Police bomb disposal squads need a remotely driven, wheeled robot with an arm and a gripper, so that an officer can look at a suspect object, pick it up and carry it away from a safe distance. A national force will equip its squads at a steady rate. It is a premium product: reliability comes before price, but a squad's workshop must be able to repair a damaged robot with parts that are easy to get.

The robot rides in a van, is lifted by the van's hoist with 0.5 t shackles, and charges from the van's 24 V dc supply. It works outdoors in rain, and indoors through ordinary doorways. It must pick objects up from the ground and hold them out ahead of its wheels. If power or the radio link fails, it must stop and keep hold of its load. Near radio-triggered devices it must work with its transmitters off. The operator must see the way ahead and the object in the gripper. Any battery gas must be vented to EN 62485-2.

| Target or limit | Value |
|---|---|
| Yearly volume | 30 |
| Width | at most 720 mm |
| Length over the wheels (arm and leads may overhang) | at most 1,250 mm |
| Mass | at most 150 kg |
| Payload at full reach | 15 kg |
| Reach ahead of the front wheels | at least 0.9 m |
| Object width gripped | up to 150 mm |
| Speed on the level | at least 0.5 m/s |
| Slope | 25° |
| Kerb | 100 mm |
| Duty on one charge | 2 h on site, with 15 min driving and 15 min arm work |

The designer's answer:

**What the load and the slope ask**

Two cases size the robot. The first is 15 kg held out on a level, straight arm. The second is a 25° slope. I take 130 kg as the robot's mass, the estimate from adding up its pieces; the budget was 113 kg.

- Slope with load: 145 × 9.81 × sin 25° = 601 N, plus about 64 N rolling drag.
- Turning on the spot: the tyres cannot ask for more than they grip, 0.7 × 1,422 / 2 × 0.168 = 84 N m a side with the load, over the drive's 70 N m rating but under its 160 N m peak.

**Choices that set the layout**

| Choice | Alternative | Why it loses |
|---|---|---|
| Six driven wheels | Four on the same 762 mm wheelbase | The crest of a 25° ramp comes within 3 mm of the floor plate |
| Paired screw actuators at shoulder and elbow | Gearboxes on the pivots | Each kilogram at the elbow costs the shoulder 7 N m; an actuator's foot sits only 286 mm out |
| Two shoulder actuators | One in the middle | It would stand over the rear battery and block its way out |
| Forearm with a 300 mm slide | Fixed forearm | To reach 0.9 m it would hold the wrist 140 mm further out when stowed |
| Two 12 V, 35 Ah lead batteries | Lithium pack | Saves mass that the limit does not require, and takes ballast from the hull |

The shoulder pivot stands at the hull's rear, 462 mm behind the middle axle, so the upper arm lies over the hull when lowered.

**Wheels, chains and kerb edges**

The axles stand 381 mm apart, exactly 30 chain pitches of 12.7 mm. With 336 mm tyres the length is 1,098 mm. A 290 mm hull, 58 mm gaps and 118 mm tyres give 642 mm width.

One 350 W worm gear motor a side drives the rear axle, 12 teeth to 25. Two further chains link the axles. This gives 34 × 25 / 12 = 70.8 N m, rated at 70 N m, and 36 rpm, or 0.63 m/s. If one axle chain takes the whole 160 N m peak, it pulls 160 / 0.0366 = 4.4 kN, against 17.8 kN breaking load.

A kerb's edge could pass between two tyres and strike the floor. Four free wheels, set inboard of the tyres, catch it: their treads hang 13 mm above the ground, the floor 83 mm.

**Holding 15 kg at full reach**

The gripping point lies 725 + 1,125 + 220 = 2,070 mm from the shoulder. The load asks for 147 × 2.07 = 304 N m; the arm's own weight brings this to an estimated 516 N m.

| Axis | Needs | Has |
|---|---|---|
| Shoulder, arm level | 516 N m | 2 × 2,500 N × 0.145 m = 725 N m |
| Elbow, straight | 264 N m (estimate) | 2 × 3,500 N × 0.0498 m = 349 N m, rated at 345 N m |
| Slide, sloping up, guide friction 0.2 | about 340 N | 950 N |
| Wrist pitch | 147 N × 0.22 m = 32 N m, plus the claw | 4.5 × 26 × 0.45 = 52.7 N m, rated at 52 N m |
| Claw roll, load 100 mm off axis | 15 N m | 22 N m |
| Grip, friction 0.5 | 147 N a finger | 310 N a finger |
| Camera pan and tilt | under 1 N m | 3.5 N m |

With the upper arm raised fully, the shoulder's lever is 177 mm. With the elbow folded, its lever is 207 mm, and the controller limits the torque to 700 N m by measured current.

The 30 × 3 mm slide tube sees about 135 N m at its front guide: 135,000 / 2,657 = 51 MPa. The 40 × 4 mm forearm tube is worst between the elbow and the actuators' lugs, where their thrust raises the moment to about 420 N m: 420,000 / 6,298 = 67 MPa, plus 9 MPa of tension. Welding leaves 6061-T6 a yield of about 115 MPa there; the welds' fatigue life has to be worked out.

**A claw that rolls without twisting its leads**

The roll and grip motors sit either side of the wrist. One turns a hollow spindle on two 6906 bearings; the other turns a worm shaft through it. The worm drives both fingers on parallel links, opening 170 mm. Only the claw camera's lead crosses the roll axis, through a slip ring.

**Pieces and how they are made**

At 30 robots a year I avoid dedicated press and casting tools. Flat work is laser cut, and round work is turned.

| Pieces | Material | Process and what it asks |
|---|---|---|
| Hull, lids, electronics box | 5052-H32 | Laser cut, folded to inner radii of at least the sheet's thickness; the hull and box tray are welded |
| Trusses, forearm, lugs | 6061-T6 | Cut or sawn, welded; pivots bored or reamed afterwards |
| Axles | C45 | Turned; bearing shoulder and key seats |
| Wheel rims | DC01 | Spun halves, seam welded |
| Free wheels' discs | 5052-H32 | Spun, welded into closed drums |
| Pitch housing, gear case | 6061-T6 | Milled; bearing seats bored |
| Claw plates, links, fingers | 7075-T6 | Laser cut or milled, holes reamed |
| Slide guides | acetal | Milled, 0.4 mm smaller than the forearm's bore at the tail |
| Boots, finger pads | CR and NR rubber | Compression moulded |

Bought parts include actuators, gear motors, worm wheels, bearings, sprockets, chains, tyres, batteries, cameras and radios. The bearings, chains, tyres and batteries are standard sizes that a squad's workshop can buy.

**Leads, radio silence and stopping**

The radio and control electronics ride in a box on the upper arm; the drive controllers stay in the hull. A 12 mm umbilical loops from the hull's rear to the box. Leads hang in free loops at the elbow. The wrist's power lead is a 23 mm coil that draws into a 28 mm bore as the slide retracts.

Four cameras look ahead from the hull, along the forearm, from a pan and tilt head, and at the gripping point. A tether socket carries commands and video while both transmitters stay silent.

The motor contactor's coil lies in series with the key, the stop button and a switch that opens when the link drops. Spring brakes, load brakes and self-locking worms are then meant to hold every axis.

**Assembly and service**

The hull is welded and coated first. Axles, motors and chains go in from the side and above, then the power panel and batteries. The rear lid and shoulder actuators follow, then the remaining lids, arm, wrist, claw, camera head, wheels and electronics box.

Batteries charge in place. To change them, the crew raises the arm, slackens two hose clips, slides the middle lid up the actuator rods and removes the other lids. That is slow; whether the squads will take it for a sealed deck is still to be asked. The rear lid lies under the actuators, and getting it out past them is to be tested; if it won't pass, it must be split.

**Check against the brief**

- Volume, 30 a year: met; no process needs a larger batch.
- Width: met, 642 of 720 mm, which suits ordinary doorways too. Length: met, 1,110 of 1,250 mm with both end axles at full chain take-up.
- Mass: to be tested; estimated 130 kg, over the 113 kg budget but under the limit.
- Payload: to be tested. The calculated axis torques suffice, with the least margin, 1.3, at the elbow. Tipping is open: the load's 15 × 1.23 = 18 kg m about the front axle faces roughly 95 × 0.38 = 36 kg m.
- Reach: met, 2,070 − 462 − 549 = 1,059 mm against 900.
- Ground pickup: met; with the upper arm 30° up and the forearm 50° down, the wrist can stand 110 mm above the floor, and the claw, tilted down, reaches it.
- Grip width: met, 170 mm against 150.
- Speed: met, 0.63 m/s against 0.5.
- Slope: pull met, 140 / 0.168 = 833 N against 665 N; wet grip, at least tan 25° = 0.47, to be tested; stability to be tested, once the arm positions that cannot tip the robot are worked out.
- Kerb: to be tested.
- Duty: to be tested; 10 Ah driving, 6.5 Ah arm and 4 Ah electronics make 20.5 of 35 Ah. That is a 20-hour rating; what remains at the drive's 40 A, and in the cold, must come from the battery's curves.
- 24 V supply: not met yet; a fused 24 V, 15 A socket is fitted. Plain 24 V gives the 12 cells 2.0 V each where they need about 2.4 V, so a regulating dc charger must go into the van's charging lead, and this design has none yet. It has to raise the van's 24 V to 12 × 2.4 = 28.8 V and hold the current to 35 × 0.2 = 7 A, which sealed lead batteries of this size accept. Once they are full it must drop to 12 × 2.27 = 27.2 V, because 28.8 V held for days would dry them out while the robot waits in the van.
- Hoist: not met; four eyes with 20 mm holes take the shackles, but a sling that leans inward from a nose eye bears on the guard rail above it, which must not carry the lift. It needs a spreader, which this design doesn't have yet. Its length has to be worked out so that the slings clear the rail, the bridge and the arm, with the hook over the robot's centre of mass.
- Gas: vent area met; each vent's 34 mm bore is 9.1 cm². Its gauze, 0.25 mm wire with 1 mm openings, is (1 / 1.25)² = 64% open, which leaves 5.8 cm² against the 4.7 cm² required. A 26 mm bore has 5.3 cm² and would need gauze 4.7 / 5.3 = 89% open, and none for such a vent is. The standard also keeps sparks 28.8 × ∛(8 × 35) = 188 mm from the batteries' valves, but the contactor, 85 mm from the rear battery, the breaker and the hull's brushed motors stand nearer: each must move or be of a sealed kind.
- Views: to be tested; with the arm level its cross beam blocks the hull camera, and the head camera must show the way. Radio silence: not met; the tether socket is fitted, but the tether itself is not part of this design. One must be added, with its length and how it pays out clear of the wheels worked out.
- Holding after a failure, and rain: to be tested.
- Repair in a squad's workshop: to be tested; pressed, glued and welded joints are the hard ones. Cost: not costed.

The free wheels are not driven, so this robot does not climb stairs. It has no wheel encoders, so the operator steers by camera.

The missing tether, spreader and charger, and the parts that can spark near the batteries, hold up the robot's release to your squads.

design.py (build123d, millimetres) builds the pieces and their assembly, and ends with product, the parts list, where each made piece names the folder of its shop programs. Part 1 of 5:

FILE: design.py
"""Six-wheeled bomb disposal robot with a telescoping arm. It drives toward -x; its left side is -y."""

from collections import defaultdict
from math import acos, asin, atan2, cos, degrees, hypot, pi, radians, sin, sqrt, tan

from build123d import *


SIDES = (-1, 1)
X, Y, Z = Vector(1, 0, 0), Vector(0, 1, 0), Vector(0, 0, 1)
UP, DOWN = (Align.CENTER, Align.CENTER, Align.MIN), (Align.CENTER, Align.CENTER, Align.MAX)

# Standard parts
THREAD_PITCH = {3: 0.5, 4: 0.7, 5: 0.8, 6: 1, 8: 1.25, 10: 1.5}
CLEAR = {3: 3.4, 4: 4.5, 5: 5.5, 6: 6.6, 8: 9, 10: 11}
ACROSS_FLATS = {4: 7, 5: 8, 6: 10, 8: 13, 10: 16}
CLINCH = {4: (5.4, 7.9, 2), 5: (6.4, 8.7, 2), 6: (8.75, 11, 4)}  # hole, body, height
BEARINGS = {6205: (25, 52, 15), 6002: (15, 32, 9), 6006: (30, 55, 13), 6906: (30, 47, 9), 6802: (15, 24, 5), 7902: (15, 28, 7), 708: (8, 22, 7)}
CIRCLIPS = {25: (23.9, 1.2, 1.3), 15: (14.3, 1, 1.1), 12: (11.5, 1, 1.1)}  # DIN 471: groove, ring's thickness, groove's width
STANDOFF_D, STANDOFF_H = 4.2, 10

# Hull
HULL_HALF, SIDE_T, PAN_T = 145, 5, 4
INNER_HALF = HULL_HALF - SIDE_T
NOSE_X, BROW_X, TAIL_X = -480, -200, 488
BELLY_Z, DECK_Z, BRIDGE_Z = 83, 336, 464
FLOOR_Z = BELLY_Z + PAN_T
NOSE_SLOPE, BELLY_CHAMFER = 16, 45
NOSE_Z = DECK_Z - (BROW_X - NOSE_X) * tan(radians(NOSE_SLOPE))
EAR_FOOT_X, EAR_X = 358, 436
LID_T, GASKET_T, GASKET_FREE, GASKET_W, LID_SEAM_X = 3, 2, 3, 18, 140
LID_TOP = DECK_Z + GASKET_T + LID_T
MIDDLE_LID, MIDDLE_TOP = (-75, 176), LID_TOP + GASKET_T + LID_T
LID_SLOT, LID_SLOT_W = (-26, 150), 52  # clears the whole swing of a shoulder actuator
BOOT_X, BOOT_T, BOOT_SQUEEZED, HOSE_CLIP_W, HOSE_CLIP_T = sum(LID_SLOT) / 2, 2, 1.6, 9, 0.7
BOOT_FRAME, BOOT_FRAME_T = (4, 14), 5  # its inner and outer edge, from the slot
LEDGE_W, LEDGE_H = 20, 10
LEDGE_Y = INNER_HALF - LEDGE_W / 2
DECK_LEDGE, DECK_SCREWS = (0, TAIL_X - PAN_T - BROW_X), (40, 140, 366, 400, 600)  # from the brow
NOSE_LEDGE, NOSE_SCREWS = (-287, -3), (-235, -110)
END_LEDGE_L, DRIP_BAR_W = 2 * (INNER_HALF - LEDGE_W), 10
DRAIN_D, DRAINS = 6, [(-415, 120), (415, 0)]
LOW_VENT_Z, HIGH_VENT, VENT_D, VENT_BORE = 165, (432, 20), 40, 34  # 9.1 cm2 each, 5.8 through the gauze, where EN 62485-2 asks 4.7 for these batteries
LIFTING_HOLE, LIFTING_R, LIFTING_H, LIFTING_TAPER = 20, 20, 22, 10  # takes a 0.5 t shackle
NOSE_EYE, EAR_EYE = (128, 190), (430, 371)  # y, z on the nose and x, z inside the ears
GLAND_AT, CHARGER_AT, CAP_SCREW_AT = (105, 280), (-30, 197), (-70, 235)  # y, z on the rear wall
GLAND_D, CHARGER_D, DECK_GLAND = 20, 36, (395, -80)

# Guard rails; they fend off, and the robot is lifted by its four eyes
RAIL_D, RAIL_BENDS = 14, (60, 120, 120, 60)
RAIL_FRONT_X, RAIL_FRONT_Z, RAIL_REAR_Z = NOSE_X - RAIL_D / 2, 242, 446
RAIL_KNEE_Y = 155  # the leg that rises from here clears the front tyre at full take-up of its chain
RAIL = [(RAIL_FRONT_X, 20, RAIL_FRONT_Z), (RAIL_FRONT_X, RAIL_KNEE_Y, RAIL_FRONT_Z), (RAIL_FRONT_X, 260, 378), (176, 260, 378),
        (TAIL_X + RAIL_D / 2, 206, RAIL_REAR_Z), (TAIL_X + RAIL_D / 2, 0.5, RAIL_REAR_Z)]
RAIL_SCREWS = [(NOSE_X, 35, RAIL_FRONT_Z), (NOSE_X, 110, RAIL_FRONT_Z), (TAIL_X, 25, RAIL_REAR_Z), (TAIL_X, 110, RAIL_REAR_Z)]

# Wheels; lengths along an axle count outward from the hull's side
AXLE_Z, AXLE_PITCH, AXLE_D = 168, 381, 25
AXLES = {"front": -AXLE_PITCH, "middle": 0, "rear": AXLE_PITCH}
WHEEL_MID, KNOBS, BEAD_R = 117, 28, 74.4  # the beads are 2 % under their seats
RIM_T, RIM_SEAT_R, RIM_R, RIM_HALF, RIM_STEP = 1.5, 76, 87.5, 41, 18  # bead seat of a 6 x 3.25 inch rim
VALVE_R, VALVE_D, VALVE_ANGLES = 66, 8, {"front": 135, "middle": 95, "rear": 105}
HUB_D, HUB_END = 40, 146
HUB_FLANGE_D, HUB_FLANGE_T, SLEEVE_D, SLEEVE_L = 85, 5, 30, 17
HOUSING_D, HOUSING_FLANGE, HOUSING_T, HOUSING_PCD, AXLE_PAD_T = 62, 108, 9, 85, 12
TAKE_UP, PAD_SHIFTS = 7, {"front": -2.5, "middle": 0, "rear": 2.5}  # an end axle slides 1 in and 6 out to tension its chain
INNER_BEARING, OUTER_BEARING, SEAL_AT, SEAL_W = -5, 57, 72, 7
WHEEL_KEY = (116, 50)  # middle and length
AXLE_BORE = (10, 80)  # diameter and depth, from the inner end
IDLER_X, IDLER_D, IDLER_DISC, IDLER_KNOBS = AXLE_PITCH / 2, 310, 234, 22
IDLER_FACE, IDLER_DEEP, IDLER_T, TREAD_AT, TREAD_W = 48, 27, 2, 23, 20
IDLER_BEARINGS, IDLER_HUB, IDLER_NECK, STUB_PILOT = (16, 37), 55, 46, 18

# Chain drive, 08B-1
CHAIN_PITCH, ROLLER_D, TOOTH_W, SPROCKET_L = 12.7, 8.51, 7.2, 28
MOTOR_TEETH, DRIVE_TEETH, AXLE_TEETH, MOTOR_LINKS, AXLE_LINKS = 12, 25, 18, 38, 78
SPROCKET_GAP, SPROCKET_STACKS = 8, {1: 24, 2: 2 * SPROCKET_L}  # a front axle's single sprocket is short, to clear the battery
ROWS = (INNER_BEARING - SPROCKET_GAP, INNER_BEARING - SPROCKET_GAP - SPROCKET_L)  # the sprockets' outer faces
MOTOR_CENTRES, MOTOR_RISE = 121, 42
MOTOR_X, MOTOR_Z = AXLE_PITCH - MOTOR_CENTRES * cos(radians(MOTOR_RISE)), AXLE_Z + MOTOR_CENTRES * sin(radians(MOTOR_RISE))
MOTOR_FACE, MOTOR_BOLTS, MOTOR_SHAFT, MOTOR_TAKE_UP = 79, 56, 17, 8
BRACKET_W, BRACKET_T, STAY_W, STAY_T, STAY_RISE, STAY_BOLTS = 86, 8, 80, 16, 57, 52
MOTOR_REACH = HULL_HALF + ROWS[0] - MOTOR_FACE
MOTOR_FEET = [(x, y) for x in (-30, 30) for y in (24, 50)]
MOTOR_PILOT, CARRIER_D, CARRIER_PCD, CARRIER_BEARING = 40, 64, 54, 26  # the outer bearing's place counts from the worm box's face
CARRIER_END = CARRIER_BEARING + BEARINGS[6006][2]

# Batteries, size U1, and power panel
BATTERY = (197, 132, 155)
BATTERY_PLACES = [(-332, 0, -90), (137, 0, 0)]  # x, y, turn
BATTERY_POST = (78, 42, 178)
STRAP_T, STRAP_W, STRAP_SCREW, BATTERY_TRAY_T, BATTERY_PLAY = 2, 40, 82, 4, 2
FOAM_T, FOAM_SQUEEZED, LINER_W = 5, 3.5, 3
PANEL_X, PANEL_W, PANEL_H, PANEL_T, PANEL_ROWS = -65, 190, 140, 5, {-1: 78, 1: 90}
PANEL_FEET, JUNCTION_AT = [(-70, 32), (70, 32)], (-115, 243)
MODULE_EAR, POST_PITCH = 6, 12
MODULES = {"Drive controller": (64, 100, 32, 5), "Breaker": (36, 74, 36, 2), "Contactor": (38, 70, 38, 3), "Bus bar": (38, 60, 20, 3), "Junction box": (100, 36, 20, 8),
           "Radio modem": (80, 56, 26, 3), "Converter": (50, 56, 28, 2), "Video switch": (72, 50, 22, 6), "Video transmitter": (24, 60, 18, 3),
           "Fuse block": (60, 24, 30, 4)}  # length, width, height, terminals
PANEL_MODULES = [("Drive controller", -47, -1), ("Drive controller", 47, -1), ("Breaker", -64, 1), ("Contactor", 0, 1), ("Bus bar", 64, 1)]

# Shoulder and upper arm; a link's own frame has -x along it
SHOULDER, ARM_ANGLE, UPPER_ARM = (462, 435), 58.5, 725
SHOULDER_RANGE, ELBOW_RANGE = (-58, 39), (-25, 69)  # all that the strokes give between these pins
PIN_D, PIN_PLAY, PIVOT_D, ELBOW_TUBE_D, PIVOT_SCREW = 20, 0.06, 32, 40, 90
PIN_BORE = 8
BUSH_D, BUSH_FLANGE, BUSH_L = 26, 3, 20
FORK_HALF, WELD_PLAY = HULL_HALF + BUSH_FLANGE, 0.5
TRUSS_IN, TRUSS_T = FORK_HALF + WELD_PLAY, 20
TRUSS_OUT, TRUSS_Y = TRUSS_IN + TRUSS_T, TRUSS_IN + TRUSS_T / 2
TRUSS_KNEE, TRUSS_BACK, BOX_RAKE = (-90, 40), 320, 4.5
TRUSS_WINDOWS = [[(-170, 14), (-170, 28), (-225, 32), (-225, 12)], [(-284, 11), (-284, 37), (-356, 43), (-356, 11)],
                 [(-404, 12), (-404, 45), (-470, 38), (-470, 12)], [(-490, 12), (-490, 35), (-550, 26), (-550, 12)]]
TIE_AT, TIE_W, TIE_WALL = (-640, 2), 20, 3
END_PLAY, EYE_W, EYE_D, TUBE_COLLAR = 0.2, 28, 26, (2, 12)
BEAM_W, BEAM_WALL, FOOT_BAR_T = 40, 4, 12
CLEVIS_PIN, CLEVIS_T, CLEVIS_R, CLEVIS_H, CLEVIS_TAPER, EYE_PLAY = 12, 8, 14, 16, 12, 0.5
CLEVIS_HALF = EYE_W / 2 + EYE_PLAY + CLEVIS_T
LIFT_FOOT, LIFT_HEAD, LIFT_Y = (-218, FLOOR_Z + FOOT_BAR_T + CLEVIS_H), (-250, -6), 90  # 534 to 907 apart
CROSS_BEAM = (LIFT_HEAD[0], LIFT_HEAD[1] + CLEVIS_H + BEAM_W / 2)
ACTUATOR_GEARBOX, ACTUATOR_CAP, ROD_TAIL = (21, 55), 153, 60  # from the rear eye; the rod's nut stops short of the gearbox
LIFT_CLOSED, LIFT_STROKE, LIFT_MOTOR = 530, 380, (-47, 0)
LIFT_TUBE, LIFT_ROD = 40, 25  # the rear battery lifts out between the two tubes
BEND_FOOT, BEND_HEAD, BEND_Y = (CROSS_BEAM[0] - BEAM_W / 2 - CLEVIS_H, CROSS_BEAM[1]), (-190, -82), 42  # 401 to 638 apart
BEND_CLOSED, BEND_STROKE, BEND_ROD, BEND_MOTOR = 400, 240, 20, (0, 42)
LUG_ROOT, LUG_SPACER_TUBE, SPACER_PLAY = (-312, -180), (16, 1.5), 0.5

# Forearm and slide
ELBOW_ANGLE, FORE_Z, FOREARM = -70, 36, 1025
FORE_W, FORE_WALL, FORE_ENDS = 40, 4, (-598, 180)
SLIDE_W, SLIDE_WALL, SLIDE_TAIL, SLIDE_RANGE = 30, 3, -285, (-200, 100)
SLIDE_BORE = SLIDE_W - 2 * SLIDE_WALL
SPIGOT_W = SLIDE_BORE - 0.3
LUG_IN, LUG_T, LUG_PIN, LUG_BARS, LUG_BAR_W = BEND_Y + BEND_ROD / 2 + WELD_PLAY, 8, 12, (-200, -268), 25
CHEEK_T, FOOT_BOLTS = 4, [(-122, 70), (-17, 72)]
CONDUIT_D, CONDUIT_WALL, CONDUIT_ENDS = 32, 2, (-570, -270)
COIL_R, COIL_TURNS, COIL_ENDS, LEAD_CLIPS, CLIP_EYE = 8.5, 20, (-425, -785), (-825, -849), (10.5, 3.8)
GUIDE_L, GUIDE_W, GUIDE_SCREW = 16, 48, 8
PISTON_L, PISTON_SPIGOT, NUT_L = 25, 20, 30
TAIL_SCREWS = (SLIDE_TAIL - PISTON_SPIGOT / 2, SLIDE_TAIL - PISTON_SPIGOT - NUT_L / 2)
SCREW_D, SCREW_ENDS, COLLAR_L = 12, (-446, 118), 10
COLLARS = (SLIDE_TAIL - PISTON_SPIGOT - NUT_L - SLIDE_RANGE[1] - COLLAR_L / 2, SLIDE_TAIL + PISTON_L - SLIDE_RANGE[0] + COLLAR_L / 2)
COUPLING_X, COUPLING_PIN, SLIDE_MOTOR_SCREW = 119, 10, 15
CABLE_CLIPS = (-452, -558)
PANCAKE = (40, 24)  # from the middle of the forearm's tail
ARM_CAMERA, ARM_CAMERA_W, YOKE_T = (-549, -54), 72, 3

# Wrist
WRIST_ANGLE, WRIST_RANGE, WORM_LEAN = -54, (-36, 119), 30
WORM_MODULE, WORM_D, WORM_ROOT, WORM_RELIEF, BACKLASH = 2, 24, 15.2, 14, 0.25
WORM_LEAD = pi * WORM_MODULE
PITCH_TEETH, PITCH_CENTRES, PITCH_FACE, PITCH_HUB, PITCH_THREAD = 26, 36, 14, 18, 28
PITCH_HALF, PITCH_R, PITCH_BORE, PITCH_TOP, WORM_FOOT, SHIM_T = 17, 38, 59, 98, -23, 1.2
COVER_T, COVER_PCD, COVER_SCREWS = 3, 67, (90, 180, 270)
NECK, SPIGOT_L, SPIGOT_BOLTS = 88, 46, (100, 122)
SQUARE, WRIST_CHEEK_IN, WRIST_CHEEK_T = 10.5, 21, 8
WRIST_CHEEK_SCREWS = (-28, 2)
GEARMOTOR_H, GEARMOTOR_SEAT, TANG_W, TANG_L = 33, 28, 5, 8
GEARMOTOR_HOLES = [(x, y) for x in (-14, 34) for y in (-12, 12)]

# Claw; its own frame has z along it, counted from the wrist's axis
CLAW_OFFSET, PLATE_Z, PLATE_T = 25, 48, 5
SPUR_MODULE, PINION_TEETH, GEAR_TEETH, GEAR_W = 1.5, 20, 48, 8
SPUR_CENTRES = SPUR_MODULE * (PINION_TEETH + GEAR_TEETH) / 2
GRIP_GEAR_Z, ROLL_GEAR_Z, ROLL_BEARINGS, GRIP_SQUARE, SPINDLE_PCD = 54, 63, (72, 91), 7, 22
SPINDLE_D, SPINDLE_SHOULDER, ROLL_DOWEL = 30, 34.5, (64, 12)  # the dowel's foot and length
CASE_BOSS, SLIP_RING_D, SLIP_RING_ENDS, SLIP_TAB_T = 56, 82, (83, 99), 1
PINION_L, PINION_SCREW, PINION_KEY = ROLL_GEAR_Z + GEAR_W - GRIP_GEAR_Z, 12.5, 5.2
CASE_Z, CASE_TOP, CASE_R, CASE_END_R, CLAW_MOTOR_PCD, CLAW_MOTOR_L = PLATE_Z + PLATE_T, 76, 44, 23, 32, 140
CASE_SCREWS = [(x, y) for x in (-24, 24) for y in (-41, 41)]
CASE_DOWELS, CASE_DOWEL, STEADY_BOSS, STEADY_TOP = [(28, -34), (-28, 34)], (3, 10), 32, 80  # for the roll pinion's outer bearing
SPINDLE_ENDS, PALM_GAP, PALM_T, PALM_SCREW = (70, 113), 25, 5, (12, 107)
GRIP_TEETH, GRIP_THREAD, KNUCKLE, HEEL = 18, 24, (28, 135), (24, -18)
LINK_L, LINK_W, LINK_T, DRIVE_PIN, GUIDE_PIN, FINGER_T, DOWEL_HOLE = 65, 14, 6, 10, 44, 12, 3.98
GUIDE_LINK_T, GUIDE_GAP, HEEL_BOSS = 5, 14, 10  # the grip wheel swings in between the guide links with 1 a side
GRIP_ANGLE, GRIP_RANGE = 30, (-48, 60)
PAD_D, PAD_L, PAD_AT, FINGER_W, FINGER_L = 32, 42, (8.2, 10), 16, 44
PAD_VEE, TOOL_Z = (20, 5), 220
STALK_T, STALK_X, CLAW_CAMERA_Z, CLAW_CAMERA_W, CLAW_CAMERA_ENDS = 3, 45, 162, 34, (-41, 10)
CLAW_LENS, CLAW_LENS_TILT = (-24, 10), 55  # the lens looks in at the tool point from a slanted port

# Camera head
HEAD_Z, HEAD_RAKE, POST_FOOT = 108, -7, -18
PAN_RANGE, TILT_RANGE = (-178, 178), (-70, 40)
HOOD_HALF, HOOD_TOP, HOOD_ENDS, HOOD_T = 85, 132, (-147, 152), 1.5
CHIN = [(-147, 78), (-96, 17)]
TRAY_HALF, TRAY_ENDS, TRAY_H, TRAY_T = HOOD_HALF - HOOD_T, (-80, 148), 54, 2
HOOD_SCREWS, TRAY_WALL, HEAD_PLUG_AT = [(-60, 34), (115, 44)], TRAY_ENDS[1] + 2 * TRAY_T + 1, (-25, 18)
LAMP_X, LAMP_SCREWS, LAMP_LEAD = -90, (30, 40), (-66, -32)
TILT_FACE, ZOOM_W = -8, 46
SWIVEL_H, SWIVEL_BEARINGS, SWIVEL_END = 19, (0, 9), 17.5
TILT_AT, TILT_T, TILT_FEET, TILT_SCREW = (-90, -27, 70), 3, [(-65, -56), (-40, -56)], 14
DRIVE_CAMERA, DRIVE_CAMERA_EAR, CAMERA_SCREW = (452, 0), 30, 10  # it looks out between the shoulder actuators
DRIVE_CAMERA_W, DRIVE_CAMERA_BOLT = 42, (-12, 14)

# White box; its own frame has -x up along the arm and z away from it
BOX_H, BOX_HALF, BOX_DEEP, BOX_T, BOX_COVER_T, BOX_BEND = 290, 170, 205, 2, 1.5, 12
BOX_FROM_KNEE, BUFFER_H, BUFFERS = 38, 15, (-65, -255)
FRAME_HALF, FRAME_TOP = BOX_HALF - BOX_COVER_T - GASKET_T, BOX_DEEP - BOX_COVER_T - GASKET_T
FRAME_W, FRAME_RIB, FRAME_TAB, SEAL_FREE, SEAL_SQUEEZED = 26, 14, (48, 105), 1, 0.8
LATCHES, COVER_FIXINGS = [(-37, -88), (-37, 88)], [(-275, y) for y in (-120, 0, 120)]
SIDE_FIXINGS = {side: [(-275, z), (-275, 14), (-145, 14), (-15, 14), (-15, 125)] for side, z in zip(SIDES, (140, 110))}
SOCKET_Z, SOCKET_D, SOCKET_YS, UMBILICAL_Y, TETHER_Y = 150, 16, range(-126, 127, 42), -60, 20
FAN_AT, FAN_W, FAN_HOLES, FAN_H = (-68, 125), 62, 50, 15  # 60 mm fan frame
OUTLET_AT, AIR_HOLE, COWL_H, MAT_D, MAT_T = (90, 110), 48, 17, 54, 5
AERIALS, AERIAL_LEAN, AERIAL_T, AERIAL_OUT = {-1: (-266, 110), 1: (-266, 155)}, -66, 2, 26
AERIAL_SCREWS, AERIAL_GROMMET = [(-14, -22), (14, -22)], -75
STOP_AT, KEY_AT, SWITCH_D = (-170, 75), (-100, 75), 22
TRANSMITTER_AT = (-199, -92)
BOX_MODULES = [("Radio modem", -90, -90), ("Converter", -90, 5), ("Video switch", -90, 95), ("Fuse block", -18, 0)]
BOARD_T, BOARD_EDGE = 1.6, 5
TERMINAL_MOUTH = (5, 4.5)  # the wire entry of a 5.08 mm screw terminal: ahead of its pins, above the board's underside
BOARD_SIZES = {"Control board": (160, 110), "Bridge board": (80, 60)}
CONTROL_PLUGS = {**{name: (-55 + 22 * k, 47) for k, name in enumerate(("pan", "tilt", "pitch", "roll", "grip", "slide"))},
                 "supply": (-56, -47), "fan": (-36, -47), "radio": (-14, -47), "stop": (10, -47), "hull": (36, -47), "tether": (58, -47),
                 "bridge 1": (72, 4), "bridge 2": (72, -24), "encoders": (-73, -10), "head": (-73, 6), "brakes": (-73, 20)}
BRIDGE_PLUGS = {"supply": (-15, 21), "motor": (15, 21), "signals": (0, -24)}
BOARDS = [("Control board", -200, -50), ("Bridge board", -232, 90), ("Bridge board", -162, 90)]

# Round fittings: thread or shank, its length, bore, and the head as (diameter, height)
FITTINGS = {"Socket": (SOCKET_D, 10, 0, [(28, 0), (28, 18, 1), (12, 18), (12, 8), (0, 8)]),
            "Plug": (12, 10, 0, [(21, 0), (21, 14, 1), (16, 14), (14, 28), (0, 28)]),
            "Umbilical socket": (GLAND_D, 12, 0, [(38, 0), (38, 4), (28, 4), (28, 12), (18, 12), (18, 2), (0, 2)]),
            "Umbilical plug": (18, 10, 0, [(30, 0), (30, 16, 1), (25, 16), (22, 50), (26, 50), (26, 58), (16, 58), (13, 130), (0, 130)]),
            "Gland": (GLAND_D, 12, 12.4, [(28, 0), (28, 6), (22, 6), (22, 9), (26, 9), (26, 26, 4), (12.4, 26)]),
            "Deck gland": (12, 8, 4.2, [(17, 0), (17, 3.5), (12, 3.5), (12, 5.5), (16, 5.5), (16, 18, 2), (4.2, 18)]),
            "Tether socket": (SOCKET_D, 10, 0, [(34, 0), (34, 3), (28, 3), (28, 12, 1), (0, 12)]),
            "Head plug": (SOCKET_D, 10, 0, [(24, 0), (24, 3), (18, 3), (18, 5), (0, 5)]),
            "Camera plug": (8, 8, 0, [(15, 0), (15, 12, 0.5), (13, 12), (13, 24), (8, 30), (0, 30)]),
            "Charging socket": (CHARGER_D, 22, 0, [(52, 0), (52, 4), (46, 4), (46, 10, 2), (0, 10)]),
            "Hull vent": (VENT_D, 10, VENT_BORE, [(50, 0), (50, 3), (VENT_D, 3), (VENT_D, 19), (54, 19), (54, 8), (58, 8), (58, 22, 2), (0, 22), (0, 19), (VENT_BORE, 19)]),
            "Stop button": (SWITCH_D, 45, 0, [(29.5, 0), (29.5, 11), (20, 11), (20, 20), (40, 22), (40, 39, 5), (0, 39)]),
            "Key switch": (SWITCH_D, 45, 0, [(29.5, 0), (29.5, 11, 1), (20, 11), (20, 15), (0, 15)]),
            "Aerial": (10, 10, 0, [(24, 0), (24, 4), (11, 26), (7, 60), (4, 64), (4, 190, 1), (0, 190)])}


# ---------------------------------------------------------------- frames

def frame(x, z, angle=0):
    """A frame in the arm's plane, pitched nose up by angle."""
    return Location((x, 0, z), (0, angle, 0))


def aim(at, z_dir, x_dir=None):
    """A place whose z axis points along z_dir."""
    return Location(Plane(origin=at, x_dir=x_dir, z_dir=z_dir))


def spot(place, *point):
    return (place * Pos(*point)).position


def heading(place, way=Z):
    return spot(place, *way) - place.position


def polar(r, angle):
    return r * cos(radians(angle)), r * sin(radians(angle))


def bearing_seat(size):
    """Bore, to N7, and width for a ball bearing's outer ring."""
    _, d, width = BEARINGS[size]
    return d - (0.02 if d > 30 else 0.01), width


def sliding_seat(size):
    """Bore, to G7, for an outer ring that finds its own place along the axis."""
    return BEARINGS[size][1] + 0.02


def bolt_circle(d, first=45):
    return [polar(d / 2, angle) for angle in range(first, 360, 90)]


def corners(length, width):
    return [(i * length / 2, k * width / 2) for i in SIDES for k in SIDES]


def ears(module):
    return [(side * (MODULES[module][0] / 2 + MODULE_EAR), 0) for side in SIDES]


def board_holes(board):
    length, width = (size - 2 * BOARD_EDGE for size in BOARD_SIZES[board])
    return corners(length, width) + [(0, side * width / 2) for side in SIDES if length > 100]


HULL = Location()
DECK, NOSE = frame(BROW_X, DECK_Z), frame(BROW_X, DECK_Z, -NOSE_SLOPE)
ARM = frame(*SHOULDER, ARM_ANGLE)
CHORD = frame(*TRUSS_KNEE, BOX_RAKE)
BOX = ARM * CHORD * frame(-BOX_FROM_KNEE, BUFFER_H)
FORE = ARM * frame(-UPPER_ARM, 0, ELBOW_ANGLE)
BOOM = FORE * frame(0, FORE_Z)
PITCH_BOX = BOOM * frame(-FOREARM, 0, WORM_LEAN)
WRIST = BOOM * frame(-FOREARM, 0, WRIST_ANGLE)
CLAW = WRIST * aim((0, 0, CLAW_OFFSET), -X, Z)
HEAD_SEAT = frame(0, HEAD_Z, HEAD_RAKE)
HEAD = FORE * HEAD_SEAT
TILT_SEAT = aim(TILT_AT, -Y, X)
PAN, LAMP = HEAD * Pos(0, 0, TRAY_T), HEAD * Pos(LAMP_X, 0, HOOD_TOP)
ZOOM_CAMERA = HEAD * Pos(TILT_AT) * Pos(0, ZOOM_W / 2 - TILT_FACE)
CLAW_CAMERA = CLAW * aim((STALK_X + STALK_T, 0, CLAW_CAMERA_Z), X, -Z)
REAR_CAMERA = Pos(*DRIVE_CAMERA, BRIDGE_Z)
CONDUIT = BOOM * aim((0, 0, (FORE_W + CONDUIT_D) / 2), X, Y)
SLIDE_PLUG = BOOM * aim((FORE_ENDS[1] + 88, 0, 0), X)
GLAND, CHARGER, CAP_SCREW = (aim((TAIL_X, *at), X) for at in (GLAND_AT, CHARGER_AT, CAP_SCREW_AT))
LOW_VENT, BOOT_SEATS = aim((NOSE_X, 0, LOW_VENT_Z), -X), [Pos(BOOT_X, side * LIFT_Y, MIDDLE_TOP) for side in SIDES]
UMBILICAL, SOCKETS = BOX * aim((0, UMBILICAL_Y, SOCKET_Z), X), [BOX * aim((-BOX_H, y, SOCKET_Z), -X) for y in SOCKET_YS]
TETHER_SEAT, HEAD_PLUG_SEAT = aim((0, TETHER_Y, SOCKET_Z), X), aim((TRAY_WALL, *HEAD_PLUG_AT), X, -Y)
CAMERA_PLUG_SEAT = aim((CLAW_CAMERA_ENDS[1], 0, CLAW_CAMERA_W / 2), X)
SLIP_RING_SCREW = aim((-CASE_BOSS / 2 - 6, 0, (CASE_TOP + SLIP_RING_ENDS[0]) / 2), -X)
LIFT_LINE = (spot(ARM, LIFT_HEAD[0], 0, LIFT_HEAD[1]) - Vector(LIFT_FOOT[0], 0, LIFT_FOOT[1])).normalized()
LIFT = aim((LIFT_FOOT[0], 0, LIFT_FOOT[1]), LIFT_LINE, Y.cross(LIFT_LINE))
NOSE_END, TAIL_END = NOSE * Pos(NOSE_LEDGE[0] + LEDGE_W / 2, 0), DECK * Pos(DECK_LEDGE[1] - LEDGE_W / 2, 0)
PANEL, JUNCTION = Pos(PANEL_X, 0, FLOOR_Z), aim((JUNCTION_AT[0], INNER_HALF, JUNCTION_AT[1]), -Y, X)
CELLS = [Location((x, y, FLOOR_Z), (0, 0, turn)) for x, y, turn in BATTERY_PLACES]
PANEL_SEATS = [(name, aim((x, side * PANEL_T / 2, PANEL_ROWS[side]), side * Y, -side * X)) for name, x, side in PANEL_MODULES]
BOX_SEATS = [(name, Location((x, y, BOX_T), (0, 0, 90))) for name, x, y in BOX_MODULES]
BOARD_SEATS = [(name, Location((x, y, STANDOFF_H), (0, 0, 90))) for name, x, y in BOARDS]
AERIAL_SEATS = {side: frame(*at, AERIAL_LEAN) * Location((0, side * BOX_HALF, 0), (0, 0, 90 - 90 * side)) for side, at in AERIALS.items()}
FAN_SEAT, OUTLET_SEAT = aim((FAN_AT[0], -BOX_HALF, FAN_AT[1]), -Y, X), aim((0, *OUTLET_AT), X, -Z)
LATCH_SEATS = [Pos(x, y, BOX_DEEP) for x, y in LATCHES]
COVER_SEATS = [Pos(x, y, BOX_DEEP) for x, y in COVER_FIXINGS] + [aim((x, side * BOX_HALF, z), side * Y) for side in SIDES for x, z in SIDE_FIXINGS[side]]
FRAME_SEATS = [seat * Pos(0, 0, -BOX_COVER_T - GASKET_T) for seat in LATCH_SEATS + COVER_SEATS]
TRANSMITTER_SEAT = aim((*TRANSMITTER_AT, BOX_DEEP - BOX_COVER_T), -Z, X)


# ---------------------------------------------------------------- sketches and features that pieces share

def outline(*points):
    """A polygon of (x, y) corners, or (x, y, radius) where they are rounded."""
    ring, rounds = [Vector(p[0], p[1]) for p in points], []
    for k, (p, at) in enumerate(zip(points, ring)):
        back, on = (ring[k - 1] - at).normalized(), (ring[(k + 1) % len(ring)] - at).normalized()
        half = radians(back.get_angle(on)) / 2
        rounds.append([at + back * (p[2] / tan(half)), at + (back + on).normalized() * (p[2] / sin(half) - p[2]), at + on * (p[2] / tan(half))] if len(p) == 3 else [at])
    with BuildSketch(mode=Mode.PRIVATE) as sketch:
        with BuildLine():
            for corner, following in zip(rounds, rounds[1:] + rounds[:1]):
                if len(corner) == 3:
                    ThreePointArc(*corner)
                Line(corner[-1], following[0])
        make_face()
    return sketch.sketch


def turned(*points):
    """The half section of a turned piece from (diameter, z) corners, or (diameter, z, chamfer)."""
    ring, path = [Vector(p[0] / 2, p[1]) for p in points], []
    for k, (p, at) in enumerate(zip(points, ring)):
        path += [at + (to - at).normalized() * p[2] for to in (ring[k - 1], ring[(k + 1) % len(ring)])] if len(p) == 3 else [at]
    return Plane.XZ * outline(*[(p.X, p.Y) for p in path])


def folded(t, radius, *points):
    """The section of bent sheet: points run along one face, the metal lies to their left, radius is the inner one."""
    path = [Vector(p) for p in points]
    normals = [Z.cross(b - a).normalized() for a, b in zip(path, path[1:])]
    face, back = [], []
    for p, before, after in zip(path, normals[:1] + normals, normals + normals[-1:]):
        q, turn = p + (before + after) * (t / (1 + before.dot(after))), before.cross(after).Z
        face.append((p.X, p.Y, radius + t * (turn > 0))[:3 if turn else 2])
        back.append((q.X, q.Y, radius + t * (turn < 0))[:3 if turn else 2])
    return outline(*face, *back[::-1])


def toothed(module, teeth):
    """An involute gear of 20 degrees pressure angle with a tooth on +x."""
    r, pressure = module * teeth / 2, radians(20)
    base, root, tip = r * cos(pressure), r - 1.25 * module, r + module
    radii = [max(base, root) + (tip - max(base, root)) * share for share in (0, 0.5, 1)]
    half = [degrees((pi / teeth - BACKLASH / r) / 2 + tan(pressure) - pressure - tan(acos(base / q)) + acos(base / q)) for q in radii]
    with BuildLine(mode=Mode.PRIVATE) as tooth:
        for side in SIDES:
            ThreePointArc(*[polar(q, side * h) for q, h in zip(radii, half)])
            if root < base:
                Line(polar(root, side * half[0]), polar(base, side * half[0]))
        ThreePointArc(polar(tip, -half[-1]), (tip, 0), polar(tip, half[-1]))
        ThreePointArc(polar(root, half[0]), polar(root, 180 / teeth), polar(root, 360 / teeth - half[0]))
    with BuildSketch(mode=Mode.PRIVATE) as sketch:
        make_face([edge.rotate(Axis.Z, 360 * k / teeth) for k in range(teeth) for edge in tooth.edges()])
    return sketch.sketch


def boss(d, height, *places):
    with Locations(*places):
        Cylinder(d / 2, height, align=UP)


def block(xs, ys, zs, mode=Mode.ADD):
    with Locations((sum(xs) / 2, sum(ys) / 2, sum(zs) / 2)):
        Box(abs(xs[1] - xs[0]), abs(ys[1] - ys[0]), abs(zs[1] - zs[0]), mode=mode)


def span(width):
    return -width / 2, width / 2


def holes(d, depth, *places):
    """Holes that go down each place's z axis."""
    with Locations(*places):
        Cylinder(d / 2, depth, align=DOWN, mode=Mode.SUBTRACT)


def cross_holes(d, length, *points):
    """Holes along y through (x, z) points."""
    holes(d, length, *[aim((x, length / 2, z), Y) for x, z in points])


def tapped(d, depth, *places):
    """Blind threads, with the tap drill's run-on."""
    holes(d, depth, *places)
    holes(d - THREAD_PITCH[d], depth + 3 * THREAD_PITCH[d], *places)


def countersunk(d, depth, *places):
    """Clearance holes for ISO 10642 heads."""
    holes(CLEAR[d], depth, *places)
    with Locations(*places):
        Cone(d / 2, 1.12 * d, 0.62 * d, align=DOWN, mode=Mode.SUBTRACT)


def keyseat(width, length, floor, z):
    """A DIN 6885 A key seat whose floor lies at x = floor."""
    with BuildSketch(Plane((floor, 0, z), x_dir=Z, z_dir=X * floor), mode=Mode.PRIVATE) as slot:
        SlotOverall(length, width)
    extrude(slot.sketch, amount=width, mode=Mode.SUBTRACT)


def square_end(across, zs):
    for side in SIDES:
        block((side * across / 2, side * across), span(2 * across), zs, Mode.SUBTRACT)
        block(span(2 * across), (side * across / 2, side * across), zs, Mode.SUBTRACT)


def tang_slot(face):
    """The slot that takes the tang of a gear motor whose face lies at that height."""
    block(span(20), span(TANG_W + 0.1), (face - TANG_L - 0.5, face), Mode.SUBTRACT)


def worm_groove(length):
    """A single right-hand start about z = 0, where its groove lies on +x."""
    pitch_r, turns = WORM_D / 2 - WORM_MODULE, int(length / 2 / WORM_LEAD + 0.99)
    flank = [(r, WORM_LEAD / 4 + (r - pitch_r) * tan(radians(20))) for r in (WORM_ROOT / 2, WORM_D / 2 + 0.3)]
    groove = Plane.XZ * outline(*flank, *[(r, -z) for r, z in flank[::-1]])
    turn = Solid.sweep(groove.face(), Edge.make_helix(WORM_LEAD, WORM_LEAD, pitch_r), is_frenet=True)
    for k in range(-turns, turns):
        add(turn.moved(Pos(0, 0, k * WORM_LEAD)), mode=Mode.SUBTRACT)


# ---------------------------------------------------------------- hull

BELLY = [(NOSE_X, BELLY_Z + BELLY_CHAMFER), (NOSE_X + BELLY_CHAMFER, BELLY_Z), (TAIL_X - BELLY_CHAMFER, BELLY_Z), (TAIL_X, BELLY_Z + BELLY_CHAMFER), (TAIL_X, BRIDGE_Z)]


def make_hull_side():
    with BuildPart() as side:
        ear = [(EAR_X, BRIDGE_Z), (EAR_X, DECK_Z + EAR_X - EAR_FOOT_X, 10), (EAR_FOOT_X, DECK_Z, 3)]
        extrude(Plane.XZ * outline((NOSE_X, NOSE_Z), *[(*p, 2.5 * PAN_T) for p in BELLY], *ear, (BROW_X, DECK_Z, 5)), amount=SIDE_T / 2, both=True)
        pads = {axle: (x + PAD_SHIFTS[axle], AXLE_Z) for axle, x in AXLES.items()}
        cross_holes(HOUSING_D + 0.2, SIDE_T, pads["middle"])
        with BuildSketch(Plane.XZ):
            with Locations(pads["front"], pads["rear"]):
                SlotCenterToCenter(TAKE_UP, HOUSING_D + 0.2)
        extrude(amount=SIDE_T / 2, both=True, mode=Mode.SUBTRACT)
        cross_holes(CLEAR[8], SIDE_T, *[(x + u, z + v) for x, z in pads.values() for u, v in bolt_circle(HOUSING_PCD)])
        cross_holes(STUB_PILOT, SIDE_T, (-IDLER_X, AXLE_Z), (IDLER_X, AXLE_Z))
        cross_holes(4, SIDE_T, *[(JUNCTION_AT[0] + x, JUNCTION_AT[1]) for x, _ in ears("Junction box")])
        cross_holes(PIVOT_D + 0.4, SIDE_T, SHOULDER)
    return side.part


def make_hull_pan():
    """Nose, floor, rear wall and the bridge over the shoulder in one strip."""
    with BuildPart() as pan:
        extrude(Plane.XZ * folded(PAN_T, 1.5 * PAN_T, (NOSE_X, NOSE_Z), *BELLY, (EAR_X, BRIDGE_Z)), amount=INNER_HALF, both=True)
        holes(CLINCH[6][0], PAN_T, *[cell * Pos(0, side * STRAP_SCREW) for cell in CELLS for side in SIDES])
        holes(CLEAR[6], PAN_T, *[PANEL * Pos(p) for p in PANEL_FEET])
        holes(DRAIN_D, PAN_T, *[(x, y, FLOOR_Z) for x, y in DRAINS])
        holes(VENT_D + 0.3, PAN_T, LOW_VENT)
        with BuildSketch(Plane.XY.offset(BELLY_Z)):  # the motors slide to tension their chains
            with Locations(*[(MOTOR_X + x, side * y) for x, y in MOTOR_FEET for side in SIDES]):
                SlotCenterToCenter(MOTOR_TAKE_UP, CLEAR[6])
        extrude(amount=PAN_T, mode=Mode.SUBTRACT)
        holes(GLAND_D + 0.3, PAN_T, GLAND)
        holes(CHARGER_D + 0.3, PAN_T, CHARGER)
        holes(4, PAN_T, CAP_SCREW)
        holes(CLINCH[5][0], PAN_T, *[aim((x, side * y, z), X * x) for x, y, z in RAIL_SCREWS for side in SIDES])
        holes(4, PAN_T, *[(DRIVE_CAMERA[0], DRIVE_CAMERA[1] + side * DRIVE_CAMERA_EAR, BRIDGE_Z) for side in SIDES])
    return pan.part


def make_ledge(ends, screws):
    with BuildPart() as ledge:
        block(ends, span(LEDGE_W), (-LEDGE_H, 0))
        holes(6, LEDGE_H, *[(x, 0) for x in screws])
    return ledge.part


def make_bar(width, length, t):
    """Flat bar along y, its top face at z = 0."""
    with BuildPart() as bar:
        Box(width, length, t, align=DOWN)
    return bar.part


def make_gasket(end, screws, end_screws=()):
    """A U of closed-cell sponge that runs from the brow along both ledges and across one end of the hull."""
    way = 1 if end > 0 else -1
    middle = end - way * LEDGE_W / 2
    with BuildPart() as gasket:
        block((0, middle + way * GASKET_W / 2), span(2 * LEDGE_Y + GASKET_W), (0, GASKET_FREE))
        block((0, middle - way * GASKET_W / 2), span(2 * LEDGE_Y - GASKET_W), (0, GASKET_FREE), Mode.SUBTRACT)
        holes(CLEAR[6], GASKET_FREE, *[(x, side * LEDGE_Y, GASKET_FREE) for x in screws for side in SIDES], *[(middle, y, GASKET_FREE) for y in end_screws])
    return gasket.part


def lid_screws(lid):
    """The screws that pass a lid, on its top face. Those of the middle lid pass the other two as well."""
    (front, rear), layers = {"front": ((NOSE_X, LID_SEAM_X), 1), "middle": (MIDDLE_LID, 2), "rear": ((LID_SEAM_X, TAIL_X), 1)}[lid]
    rows = [DECK * Pos(x, 0) for x in DECK_SCREWS] + [NOSE * Pos(x, 0) for x in NOSE_SCREWS]
    seats = [row * Pos(0, side * LEDGE_Y) for row in rows for side in SIDES] + [NOSE_END]
    return [seat * Pos(0, 0, layers * (GASKET_T + LID_T)) for seat in seats if front < seat.position.X < rear]


def make_front_lid():
    tip, under = spot(NOSE, (NOSE_X - BROW_X) / cos(radians(NOSE_SLOPE)), 0, GASKET_T), DECK_Z + GASKET_T
    brow = BROW_X - GASKET_T * tan(radians(NOSE_SLOPE / 2))
    with BuildPart() as lid:
        extrude(Plane.XZ * folded(LID_T, 4, (tip.X, tip.Z), (brow, under), (LID_SEAM_X, under)), amount=HULL_HALF, both=True)
        with BuildSketch(Plane.XY.offset(under)):  # the hatch under the middle lid
            with Locations((LID_SEAM_X, 0)):
                RectangleRounded(2 * (LID_SEAM_X - MIDDLE_LID[0] - LEDGE_W), END_LEDGE_L, 8)
        extrude(amount=LID_T, mode=Mode.SUBTRACT)
        holes(CLEAR[6], LID_T, *lid_screws("front"))
    return lid.part


def round_slot(margin):
    """Length and width of an outline that runs so far outside a slot of the middle lid."""
    return LID_SLOT[1] - LID_SLOT[0] + 2 * margin, LID_SLOT_W + 2 * margin


def boot_screws():
    length, width = round_slot(sum(BOOT_FRAME) / 2)
    return corners(length - width, width) + [(x, 0) for x in span(length)] + [(0, y) for y in span(width)]


def make_middle_lid():
    """Laps the two other lids and their seam, and carries the boots. The shoulder actuators swing in its slots."""
    with BuildPart() as lid:
        with BuildSketch(Plane.XY.offset(MIDDLE_TOP)):
            with Locations((sum(MIDDLE_LID) / 2, 0)):
                RectangleRounded(MIDDLE_LID[1] - MIDDLE_LID[0], 2 * HULL_HALF, 4)
            with Locations(*[(BOOT_X, side * LIFT_Y) for side in SIDES]):
                SlotOverall(*round_slot(0), mode=Mode.SUBTRACT)
        extrude(amount=-LID_T)
        countersunk(4, LID_T, *[seat * aim((x, y, -LID_T), -Z) for seat in BOOT_SEATS for x, y in boot_screws()])
        holes(CLEAR[6], LID_T, *lid_screws("middle"))
    return lid.part


def make_lap_gasket():
    length, width = MIDDLE_LID[1] - MIDDLE_LID[0] - LEDGE_W, 2 * LEDGE_Y
    with BuildPart() as gasket:
        with BuildSketch(Plane.XY.offset(LID_TOP)):
            with Locations((sum(MIDDLE_LID) / 2, 0)):
                Rectangle(length + GASKET_W, width + GASKET_W)
                Rectangle(length - GASKET_W, width - GASKET_W, mode=Mode.SUBTRACT)
        extrude(amount=GASKET_FREE)
        holes(CLEAR[6], LID_T + GASKET_T, *lid_screws("middle"))
    return gasket.part


def make_boot():
    """A gaiter along a shoulder actuator, which is z. It is open over the lid's whole slot, so its rear wall only goes slack as the tube swings down.
    A frame clamps its brim on the lid, and a hose clip its cuff on the tube's collar."""
    deck, (length, width) = Plane(LIFT.inverse() * Pos(BOOT_X, 0, MIDDLE_TOP)), round_slot(0)
    cuff, bore = Plane.XY.offset(tube_end(LIFT_CLOSED, LIFT_ROD) - TUBE_COLLAR[1]), LIFT_TUBE + TUBE_COLLAR[0]
    with BuildPart() as boot:
        with BuildSketch(deck):
            SlotOverall(*round_slot(BOOT_FRAME[1]))
        extrude(amount=BOOT_T)
        for wall, mode in ((BOOT_T, Mode.ADD), (0, Mode.SUBTRACT)):
            with BuildSketch(deck):
                with Locations((-wall / 4, 0)):  # the front wall leans
                    SlotOverall(length + 2.5 * wall, width + 2 * wall)
            with BuildSketch(cuff):
                with BuildLine():
                    for start in (-135, -45, 45, 135):  # an arc to each side of the slot
                        CenterArc((0, 0), bore / 2 + wall, start, 90)
                make_face()
            loft(mode=mode)
            with Locations(cuff):
                Cylinder(bore / 2 + wall, TUBE_COLLAR[1] - 2, align=UP, mode=mode)
        holes(CLEAR[4], BOOT_T, *[deck * Pos(x, y, BOOT_T) for x, y in boot_screws()])
    return boot.part


def make_boot_frame():
    with BuildPart() as ring:
        with BuildSketch():
            SlotOverall(*round_slot(BOOT_FRAME[1]))
            SlotOverall(*round_slot(BOOT_FRAME[0]), mode=Mode.SUBTRACT)
        extrude(amount=BOOT_FRAME_T)
        holes(4, BOOT_FRAME_T, *[(x, y, BOOT_FRAME_T) for x, y in boot_screws()])
    return ring.part


def make_rear_lid():
    half = [(LID_SEAM_X + 0.3, HULL_HALF, 2), (EAR_FOOT_X - 2, HULL_HALF, 2), (EAR_FOOT_X - 2, INNER_HALF - 1, 2), (TAIL_X - PAN_T - 1, INNER_HALF - 1, 8)]
    with BuildPart() as lid:
        extrude(Plane.XY.offset(DECK_Z + GASKET_T) * outline(*[(x, -y, r) for x, y, r in half], *half[::-1]), amount=LID_T)
        holes(CLEAR[6], LID_T, *lid_screws("rear"))
        holes(FITTINGS["Deck gland"][0] + 0.3, LID_T, (*DECK_GLAND, LID_TOP))
        holes(VENT_D + 0.3, LID_T, (*HIGH_VENT, LID_TOP))
    return lid.part


def rail_corners(side):
    return [(x, side * y, z) for x, y, z in RAIL]


def make_rail(side):
    with BuildPart() as rail:
        with BuildLine() as path:
            FilletPolyline(*rail_corners(side), radius=RAIL_BENDS)
        with BuildSketch(Plane(rail_corners(side)[0], z_dir=Y)):
            Circle(RAIL_D / 2)
        sweep(path=path.wire())
        holes(CLEAR[5], RAIL_D + 2, *[aim((x, side * y, z), X * x) * Pos(0, 0, RAIL_D + 1) for x, y, z in RAIL_SCREWS])
    return rail.part


def make_battery_tray():
    with BuildPart() as tray:
        with BuildSketch():
            RectangleRounded(BATTERY[0] + 15, 2 * STRAP_SCREW + 20, 8)
            RectangleRounded(BATTERY[0] + 2 * LINER_W, BATTERY[1] + 2 * LINER_W, 5 + LINER_W, mode=Mode.SUBTRACT)
        extrude(amount=BATTERY_TRAY_T)
        holes(CLEAR[6], BATTERY_TRAY_T, *[(0, side * STRAP_SCREW, BATTERY_TRAY_T) for side in SIDES])
    return tray.part


def make_tray_liner():
    """Rubber edging that takes up the tolerance of the battery's case."""
    with BuildPart() as liner:
        with BuildSketch():
            RectangleRounded(BATTERY[0] + 2 * LINER_W, BATTERY[1] + 2 * LINER_W, 5 + LINER_W)
            RectangleRounded(BATTERY[0], BATTERY[1], 5, mode=Mode.SUBTRACT)
        extrude(amount=BATTERY_TRAY_T)
    return liner.part


def make_battery_strap():
    half, top, foot = (BATTERY[1] + BATTERY_PLAY) / 2, BATTERY[2] + FOAM_SQUEEZED - BATTERY_TRAY_T, STRAP_SCREW + 10
    with BuildPart() as strap:
        extrude(Plane.YZ * folded(STRAP_T, 2, (-foot, 0), (-half, 0), (-half, top), (half, top), (half, 0), (foot, 0)), amount=STRAP_W / 2, both=True)
        holes(CLEAR[6], STRAP_T, *[(0, side * STRAP_SCREW, STRAP_T) for side in SIDES])
    return strap.part


def make_battery_pad():
    with BuildPart() as pad:
        Box(STRAP_W - 2, BATTERY[1] - 20, FOAM_T, align=UP)
    return pad.part

def make_power_panel():
    with BuildPart() as panel:
        extrude(Plane.YZ * folded(PANEL_T, 1.5 * PANEL_T, (-PANEL_T / 2, PANEL_H), (-PANEL_T / 2, 0), (46, 0)), amount=PANEL_W / 2, both=True)
        holes(CLINCH[6][0], PANEL_T, *[(x, y, PANEL_T) for x, y in PANEL_FEET])
        holes(4, PANEL_T, *[seat * Pos(p) for name, seat in PANEL_SEATS for p in ears(name)])
    return panel.part


def make_motor_bracket():
    """Bolted to the floor at its foot and to a stay on the hull's side at its head; it slides on both."""
    back, height = MOTOR_FACE + BRACKET_T, MOTOR_Z - FLOOR_Z
    with BuildPart() as bracket:
        extrude(Plane.YZ * folded(BRACKET_T, 1.5 * BRACKET_T, (10, 0), (back, 0), (back, height + STAY_RISE + 13)), amount=BRACKET_W / 2, both=True)
        holes(CLINCH[6][0], BRACKET_T, *[(x, y, BRACKET_T) for x, y in MOTOR_FEET])
        holes(MOTOR_PILOT + 0.02, BRACKET_T, aim((0, back, height), Y))
        countersunk(4, BRACKET_T, *[aim((x, MOTOR_FACE, height + z), -Y) for x, z in bolt_circle(CARRIER_PCD, 0)])
        holes(CLEAR[8], BRACKET_T, *[aim((x, back, height + z), Y) for x, z in corners(MOTOR_BOLTS, MOTOR_BOLTS)])
        with BuildSketch(Plane.XZ.offset(-back)):
            with Locations(*[(x, height + STAY_RISE) for x in span(STAY_BOLTS)]):
                SlotCenterToCenter(MOTOR_TAKE_UP, CLEAR[8])
        extrude(amount=BRACKET_T, mode=Mode.SUBTRACT)
    return bracket.part


def make_bearing_carrier():
    """Holds a bearing right behind the motor sprocket's teeth, which takes the chain's pull. It shares the bracket's bore with the worm box's pilot."""
    seat, pilot, foot, bore, relief = sliding_seat(6006), MOTOR_PILOT - 0.02, BRACKET_T - 3.5, 34, 49
    with BuildPart() as carrier:
        revolve(turned((bore, foot), (pilot, foot, 0.5), (pilot, BRACKET_T), (CARRIER_D, BRACKET_T, 0.5), (CARRIER_D, CARRIER_END, 0.5), (seat, CARRIER_END, 0.8),
                       (seat, CARRIER_BEARING - 0.5), (relief, CARRIER_BEARING - 0.5), (relief, CARRIER_BEARING - 4), (bore, CARRIER_BEARING - 4)), Axis.Z)
        tapped(4, 9.5, *[aim((x, y, BRACKET_T), -Z) for x, y in bolt_circle(CARRIER_PCD, 0)])
    return carrier.part


def make_motor_stay():
    back = MOTOR_FACE + BRACKET_T
    with BuildPart() as stay:
        block(span(STAY_W), (back, INNER_HALF), span(STAY_T))
        tapped(8, 19, *[aim((x, back, 0), -Y) for x in span(STAY_BOLTS)])
    return stay.part


# ---------------------------------------------------------------- wheels

def make_axle_pad():
    """Welded to the hull's side; thread locker seals its screws."""
    with BuildPart() as pad:
        with BuildSketch():
            Circle(HOUSING_FLANGE / 2)
            SlotCenterToCenter(TAKE_UP, HOUSING_D + 0.6, mode=Mode.SUBTRACT)
        extrude(amount=AXLE_PAD_T)
        holes(8, AXLE_PAD_T, *[(x, y, AXLE_PAD_T) for x, y in bolt_circle(HOUSING_PCD)])
    return pad.part


def make_bearing_housing():
    (seat, width), mouth, face = bearing_seat(6205), SEAL_AT + SEAL_W, AXLE_PAD_T + HOUSING_T
    with BuildPart() as housing:
        revolve(turned((seat, INNER_BEARING, 0.5), (HOUSING_D - 0.2, INNER_BEARING, 0.5), (HOUSING_D - 0.2, AXLE_PAD_T), (HOUSING_FLANGE, AXLE_PAD_T, 0.5), (HOUSING_FLANGE, face, 0.5),
                       (HOUSING_D - 2, face, 1.5), (HOUSING_D - 2, mouth, 1), (seat, mouth, 1), (seat, OUTER_BEARING), (47, OUTER_BEARING),
                       (47, INNER_BEARING + width), (seat, INNER_BEARING + width)), Axis.Z)
        with BuildSketch(Plane.XY.offset(face)):
            with Locations(*bolt_circle(HOUSING_PCD)):
                SlotCenterToCenter(TAKE_UP, CLEAR[8], rotation=90)
        extrude(amount=-HOUSING_T, mode=Mode.SUBTRACT)
    return housing.part


def sprocket_key(sprockets):
    """Middle and length of the key under an axle's sprockets."""
    return ROWS[0] - SPROCKET_STACKS[sprockets] / 2, {1: 20, 2: 50}[sprockets]


def make_axle(sprockets):
    (groove, _, slot), clip = CIRCLIPS[AXLE_D], ROWS[0] - SPROCKET_STACKS[sprockets]
    shoulder, tail, end = INNER_BEARING + BEARINGS[6205][2], clip - 4, HUB_END - 0.5
    with BuildPart() as axle:
        revolve(turned((0, tail), (AXLE_D, tail, 0.8), (AXLE_D, clip - slot), (groove, clip - slot), (groove, clip), (AXLE_D, clip), (AXLE_D, shoulder), (29, shoulder),
                       (29, OUTER_BEARING), (AXLE_D, OUTER_BEARING), (AXLE_D, end, 1), (0, end)), Axis.Z)
        for middle, length in (WHEEL_KEY, sprocket_key(sprockets)):
            keyseat(8, length, AXLE_D / 2 - 4, middle)
        tapped(10, 21, (0, 0, end))
        holes(*AXLE_BORE, aim((0, 0, tail), -Z))
    return axle.part


def rim_section():
    return folded(RIM_T, 2, (HUB_D / 2 + 0.1, 0), (54, 0), (58, RIM_STEP), (RIM_SEAT_R, RIM_STEP), (RIM_SEAT_R, RIM_HALF), (RIM_R - 1, RIM_HALF), (RIM_R, RIM_HALF + 7))


def make_rim(valve):
    with BuildPart() as rim:
        revolve(Plane.XZ * rim_section(), Axis.Z)
        if valve:
            holes(VALVE_D, RIM_T, (VALVE_R, 0, RIM_STEP + RIM_T))
    return rim.part


def make_wheel_hub():
    nose = SEAL_AT + SLEEVE_L
    with BuildPart() as hub:
        revolve(turned((AXLE_D + 0.03, nose, 0.5), (HUB_D, nose, 1), (HUB_D, HUB_END, 0.5), (AXLE_D + 0.03, HUB_END, 0.5)), Axis.Z)
        block((0, AXLE_D / 2 + 3.3), span(8), (nose, HUB_END), Mode.SUBTRACT)  # DIN 6885 keyway
    return hub.part


def make_hub_flange():
    """Backs the rims' webs against the side loads of skid steering."""
    return make_ring(HUB_D + 0.3, HUB_FLANGE_D, HUB_FLANGE_T)


def make_idler_stub():
    (groove, _, slot), clip = CIRCLIPS[15], IDLER_BEARINGS[1] + BEARINGS[6002][2]
    with BuildPart() as stub:
        revolve(turned((0, -4), (STUB_PILOT - 0.2, -4, 0.5), (STUB_PILOT - 0.2, 0), (34, 0, 0.5), (34, 5), (19, 12), (19, IDLER_BEARINGS[0]), (15, IDLER_BEARINGS[0]),
                       (15, clip), (groove, clip), (groove, clip + slot), (15, clip + slot), (15, clip + 3.5, 0.5), (0, clip + 3.5)), Axis.Z)
        tapped(10, 19, aim((0, 0, -4), -Z))
    return stub.part


def idler_hub_section(stock=0):
    """Stock is left in its seats until the drum is welded."""
    (seat, width), (inner, outer), end = bearing_seat(6002), IDLER_BEARINGS, IDLER_FACE + 2
    seat, lead_in = seat - 2 * stock, 0.5 + stock
    return turned((seat, inner, lead_in), (IDLER_NECK, inner, 0.5), (IDLER_NECK, outer + 2), (IDLER_HUB, outer + 6), (IDLER_HUB, end, 0.5), (seat, end, lead_in),
                  (seat, outer), (28, outer), (28, inner + width), (seat, inner + width))


def make_idler_hub():
    with BuildPart() as hub:
        revolve(idler_hub_section(), Axis.Z)
    return hub.part


def idler_section():
    return folded(IDLER_T, 3, (IDLER_HUB / 2 + 0.1, 0), (IDLER_DISC / 2, 0), (IDLER_DISC / 2, IDLER_DEEP))


def make_idler_disc():
    with BuildPart() as disc:
        revolve(Plane.XZ * idler_section(), Axis.Z)
    return disc.part


def make_idler_back():
    """Closes disc and hub to a drum, whose two webs take a side load at the tread in their own planes. Two holes vent and drain it."""
    r = IDLER_DISC / 2 - IDLER_T - 0.2
    with BuildPart() as back:
        with BuildSketch():
            Circle(r)
            Circle(IDLER_NECK / 2 + 0.15, mode=Mode.SUBTRACT)
            with PolarLocations(r - 9, 2):
                Circle(2, mode=Mode.SUBTRACT)
        extrude(amount=IDLER_T)
    return back.part


def make_idler_tread():
    with BuildPart() as tread:
        with BuildSketch():
            Circle(IDLER_D / 2)
            Circle(IDLER_DISC / 2 + 0.05, mode=Mode.SUBTRACT)
            with PolarLocations(IDLER_D / 2, IDLER_KNOBS):
                RectangleRounded(16, 20, 3, mode=Mode.SUBTRACT)
        extrude(amount=TREAD_W)
    return tread.part


def make_sleeve(bore, d, length, pins=()):
    """A turned spacer, collar or coupling about its middle, with holes for 4 mm spring pins."""
    with BuildPart() as sleeve:
        revolve(turned((bore, -length / 2, 0.3), (d, -length / 2, 0.3), (d, length / 2, 0.3), (bore, length / 2, 0.3)), Axis.Z)
        if pins:
            cross_holes(4, d + 2, *[(0, z) for z in pins])
    return sleeve.part


def make_sprocket_spacer():
    return make_sleeve(AXLE_D + 0.2, 32, SPROCKET_GAP)


# ---------------------------------------------------------------- upper arm

def make_truss():
    apex = spot(CHORD, -TRUSS_BACK, 0, 0)
    with BuildPart() as truss:
        with BuildSketch(Plane.XZ):
            add(outline((0, -10), (0, 19), (*TRUSS_KNEE, 50), (apex.X, apex.Z, 20), (-UPPER_ARM, 19), (-UPPER_ARM, -10)))
            with Locations((0, 0), (-UPPER_ARM, 0)):
                Circle(20)
            for window in TRUSS_WINDOWS:
                add(outline(*[(*p, 3) for p in window]), mode=Mode.SUBTRACT)
        extrude(amount=TRUSS_T / 2, both=True)
        cross_holes(BUSH_D, TRUSS_T, (0, 0), (-UPPER_ARM, 0))
        tapped(4, 12, *[CHORD * Pos(x - BOX_FROM_KNEE, 0) for x in BUFFERS])
    return truss.part


def make_square_tube(width, wall):
    """A cross member between the trusses."""
    with BuildPart() as tube:
        with BuildSketch(Plane.XZ):
            RectangleRounded(width, width, wall)
            Rectangle(width - 2 * wall, width - 2 * wall, mode=Mode.SUBTRACT)
        extrude(amount=TRUSS_IN, both=True)
    return tube.part


def make_round_tube(d, wall, length):
    with BuildPart() as tube:
        Cylinder(d / 2, length)
        Cylinder(d / 2 - wall, length, mode=Mode.SUBTRACT)
    return tube.part


def make_lug(hole, r, height, taper):
    """About its hole; it is welded on by its edge at z = -height."""
    apex = r / sin(radians(taper))
    foot = (apex + height) * tan(radians(taper))
    with BuildPart() as lug:
        extrude(Plane.XZ * outline((-foot, -height), (foot, -height), (0, apex, r)), amount=CLEVIS_T / 2, both=True)
        cross_holes(hole, CLEVIS_T, (0, 0))
    return lug.part


def make_clevis_lug():
    return make_lug(CLEVIS_PIN, CLEVIS_R, CLEVIS_H, CLEVIS_TAPER)
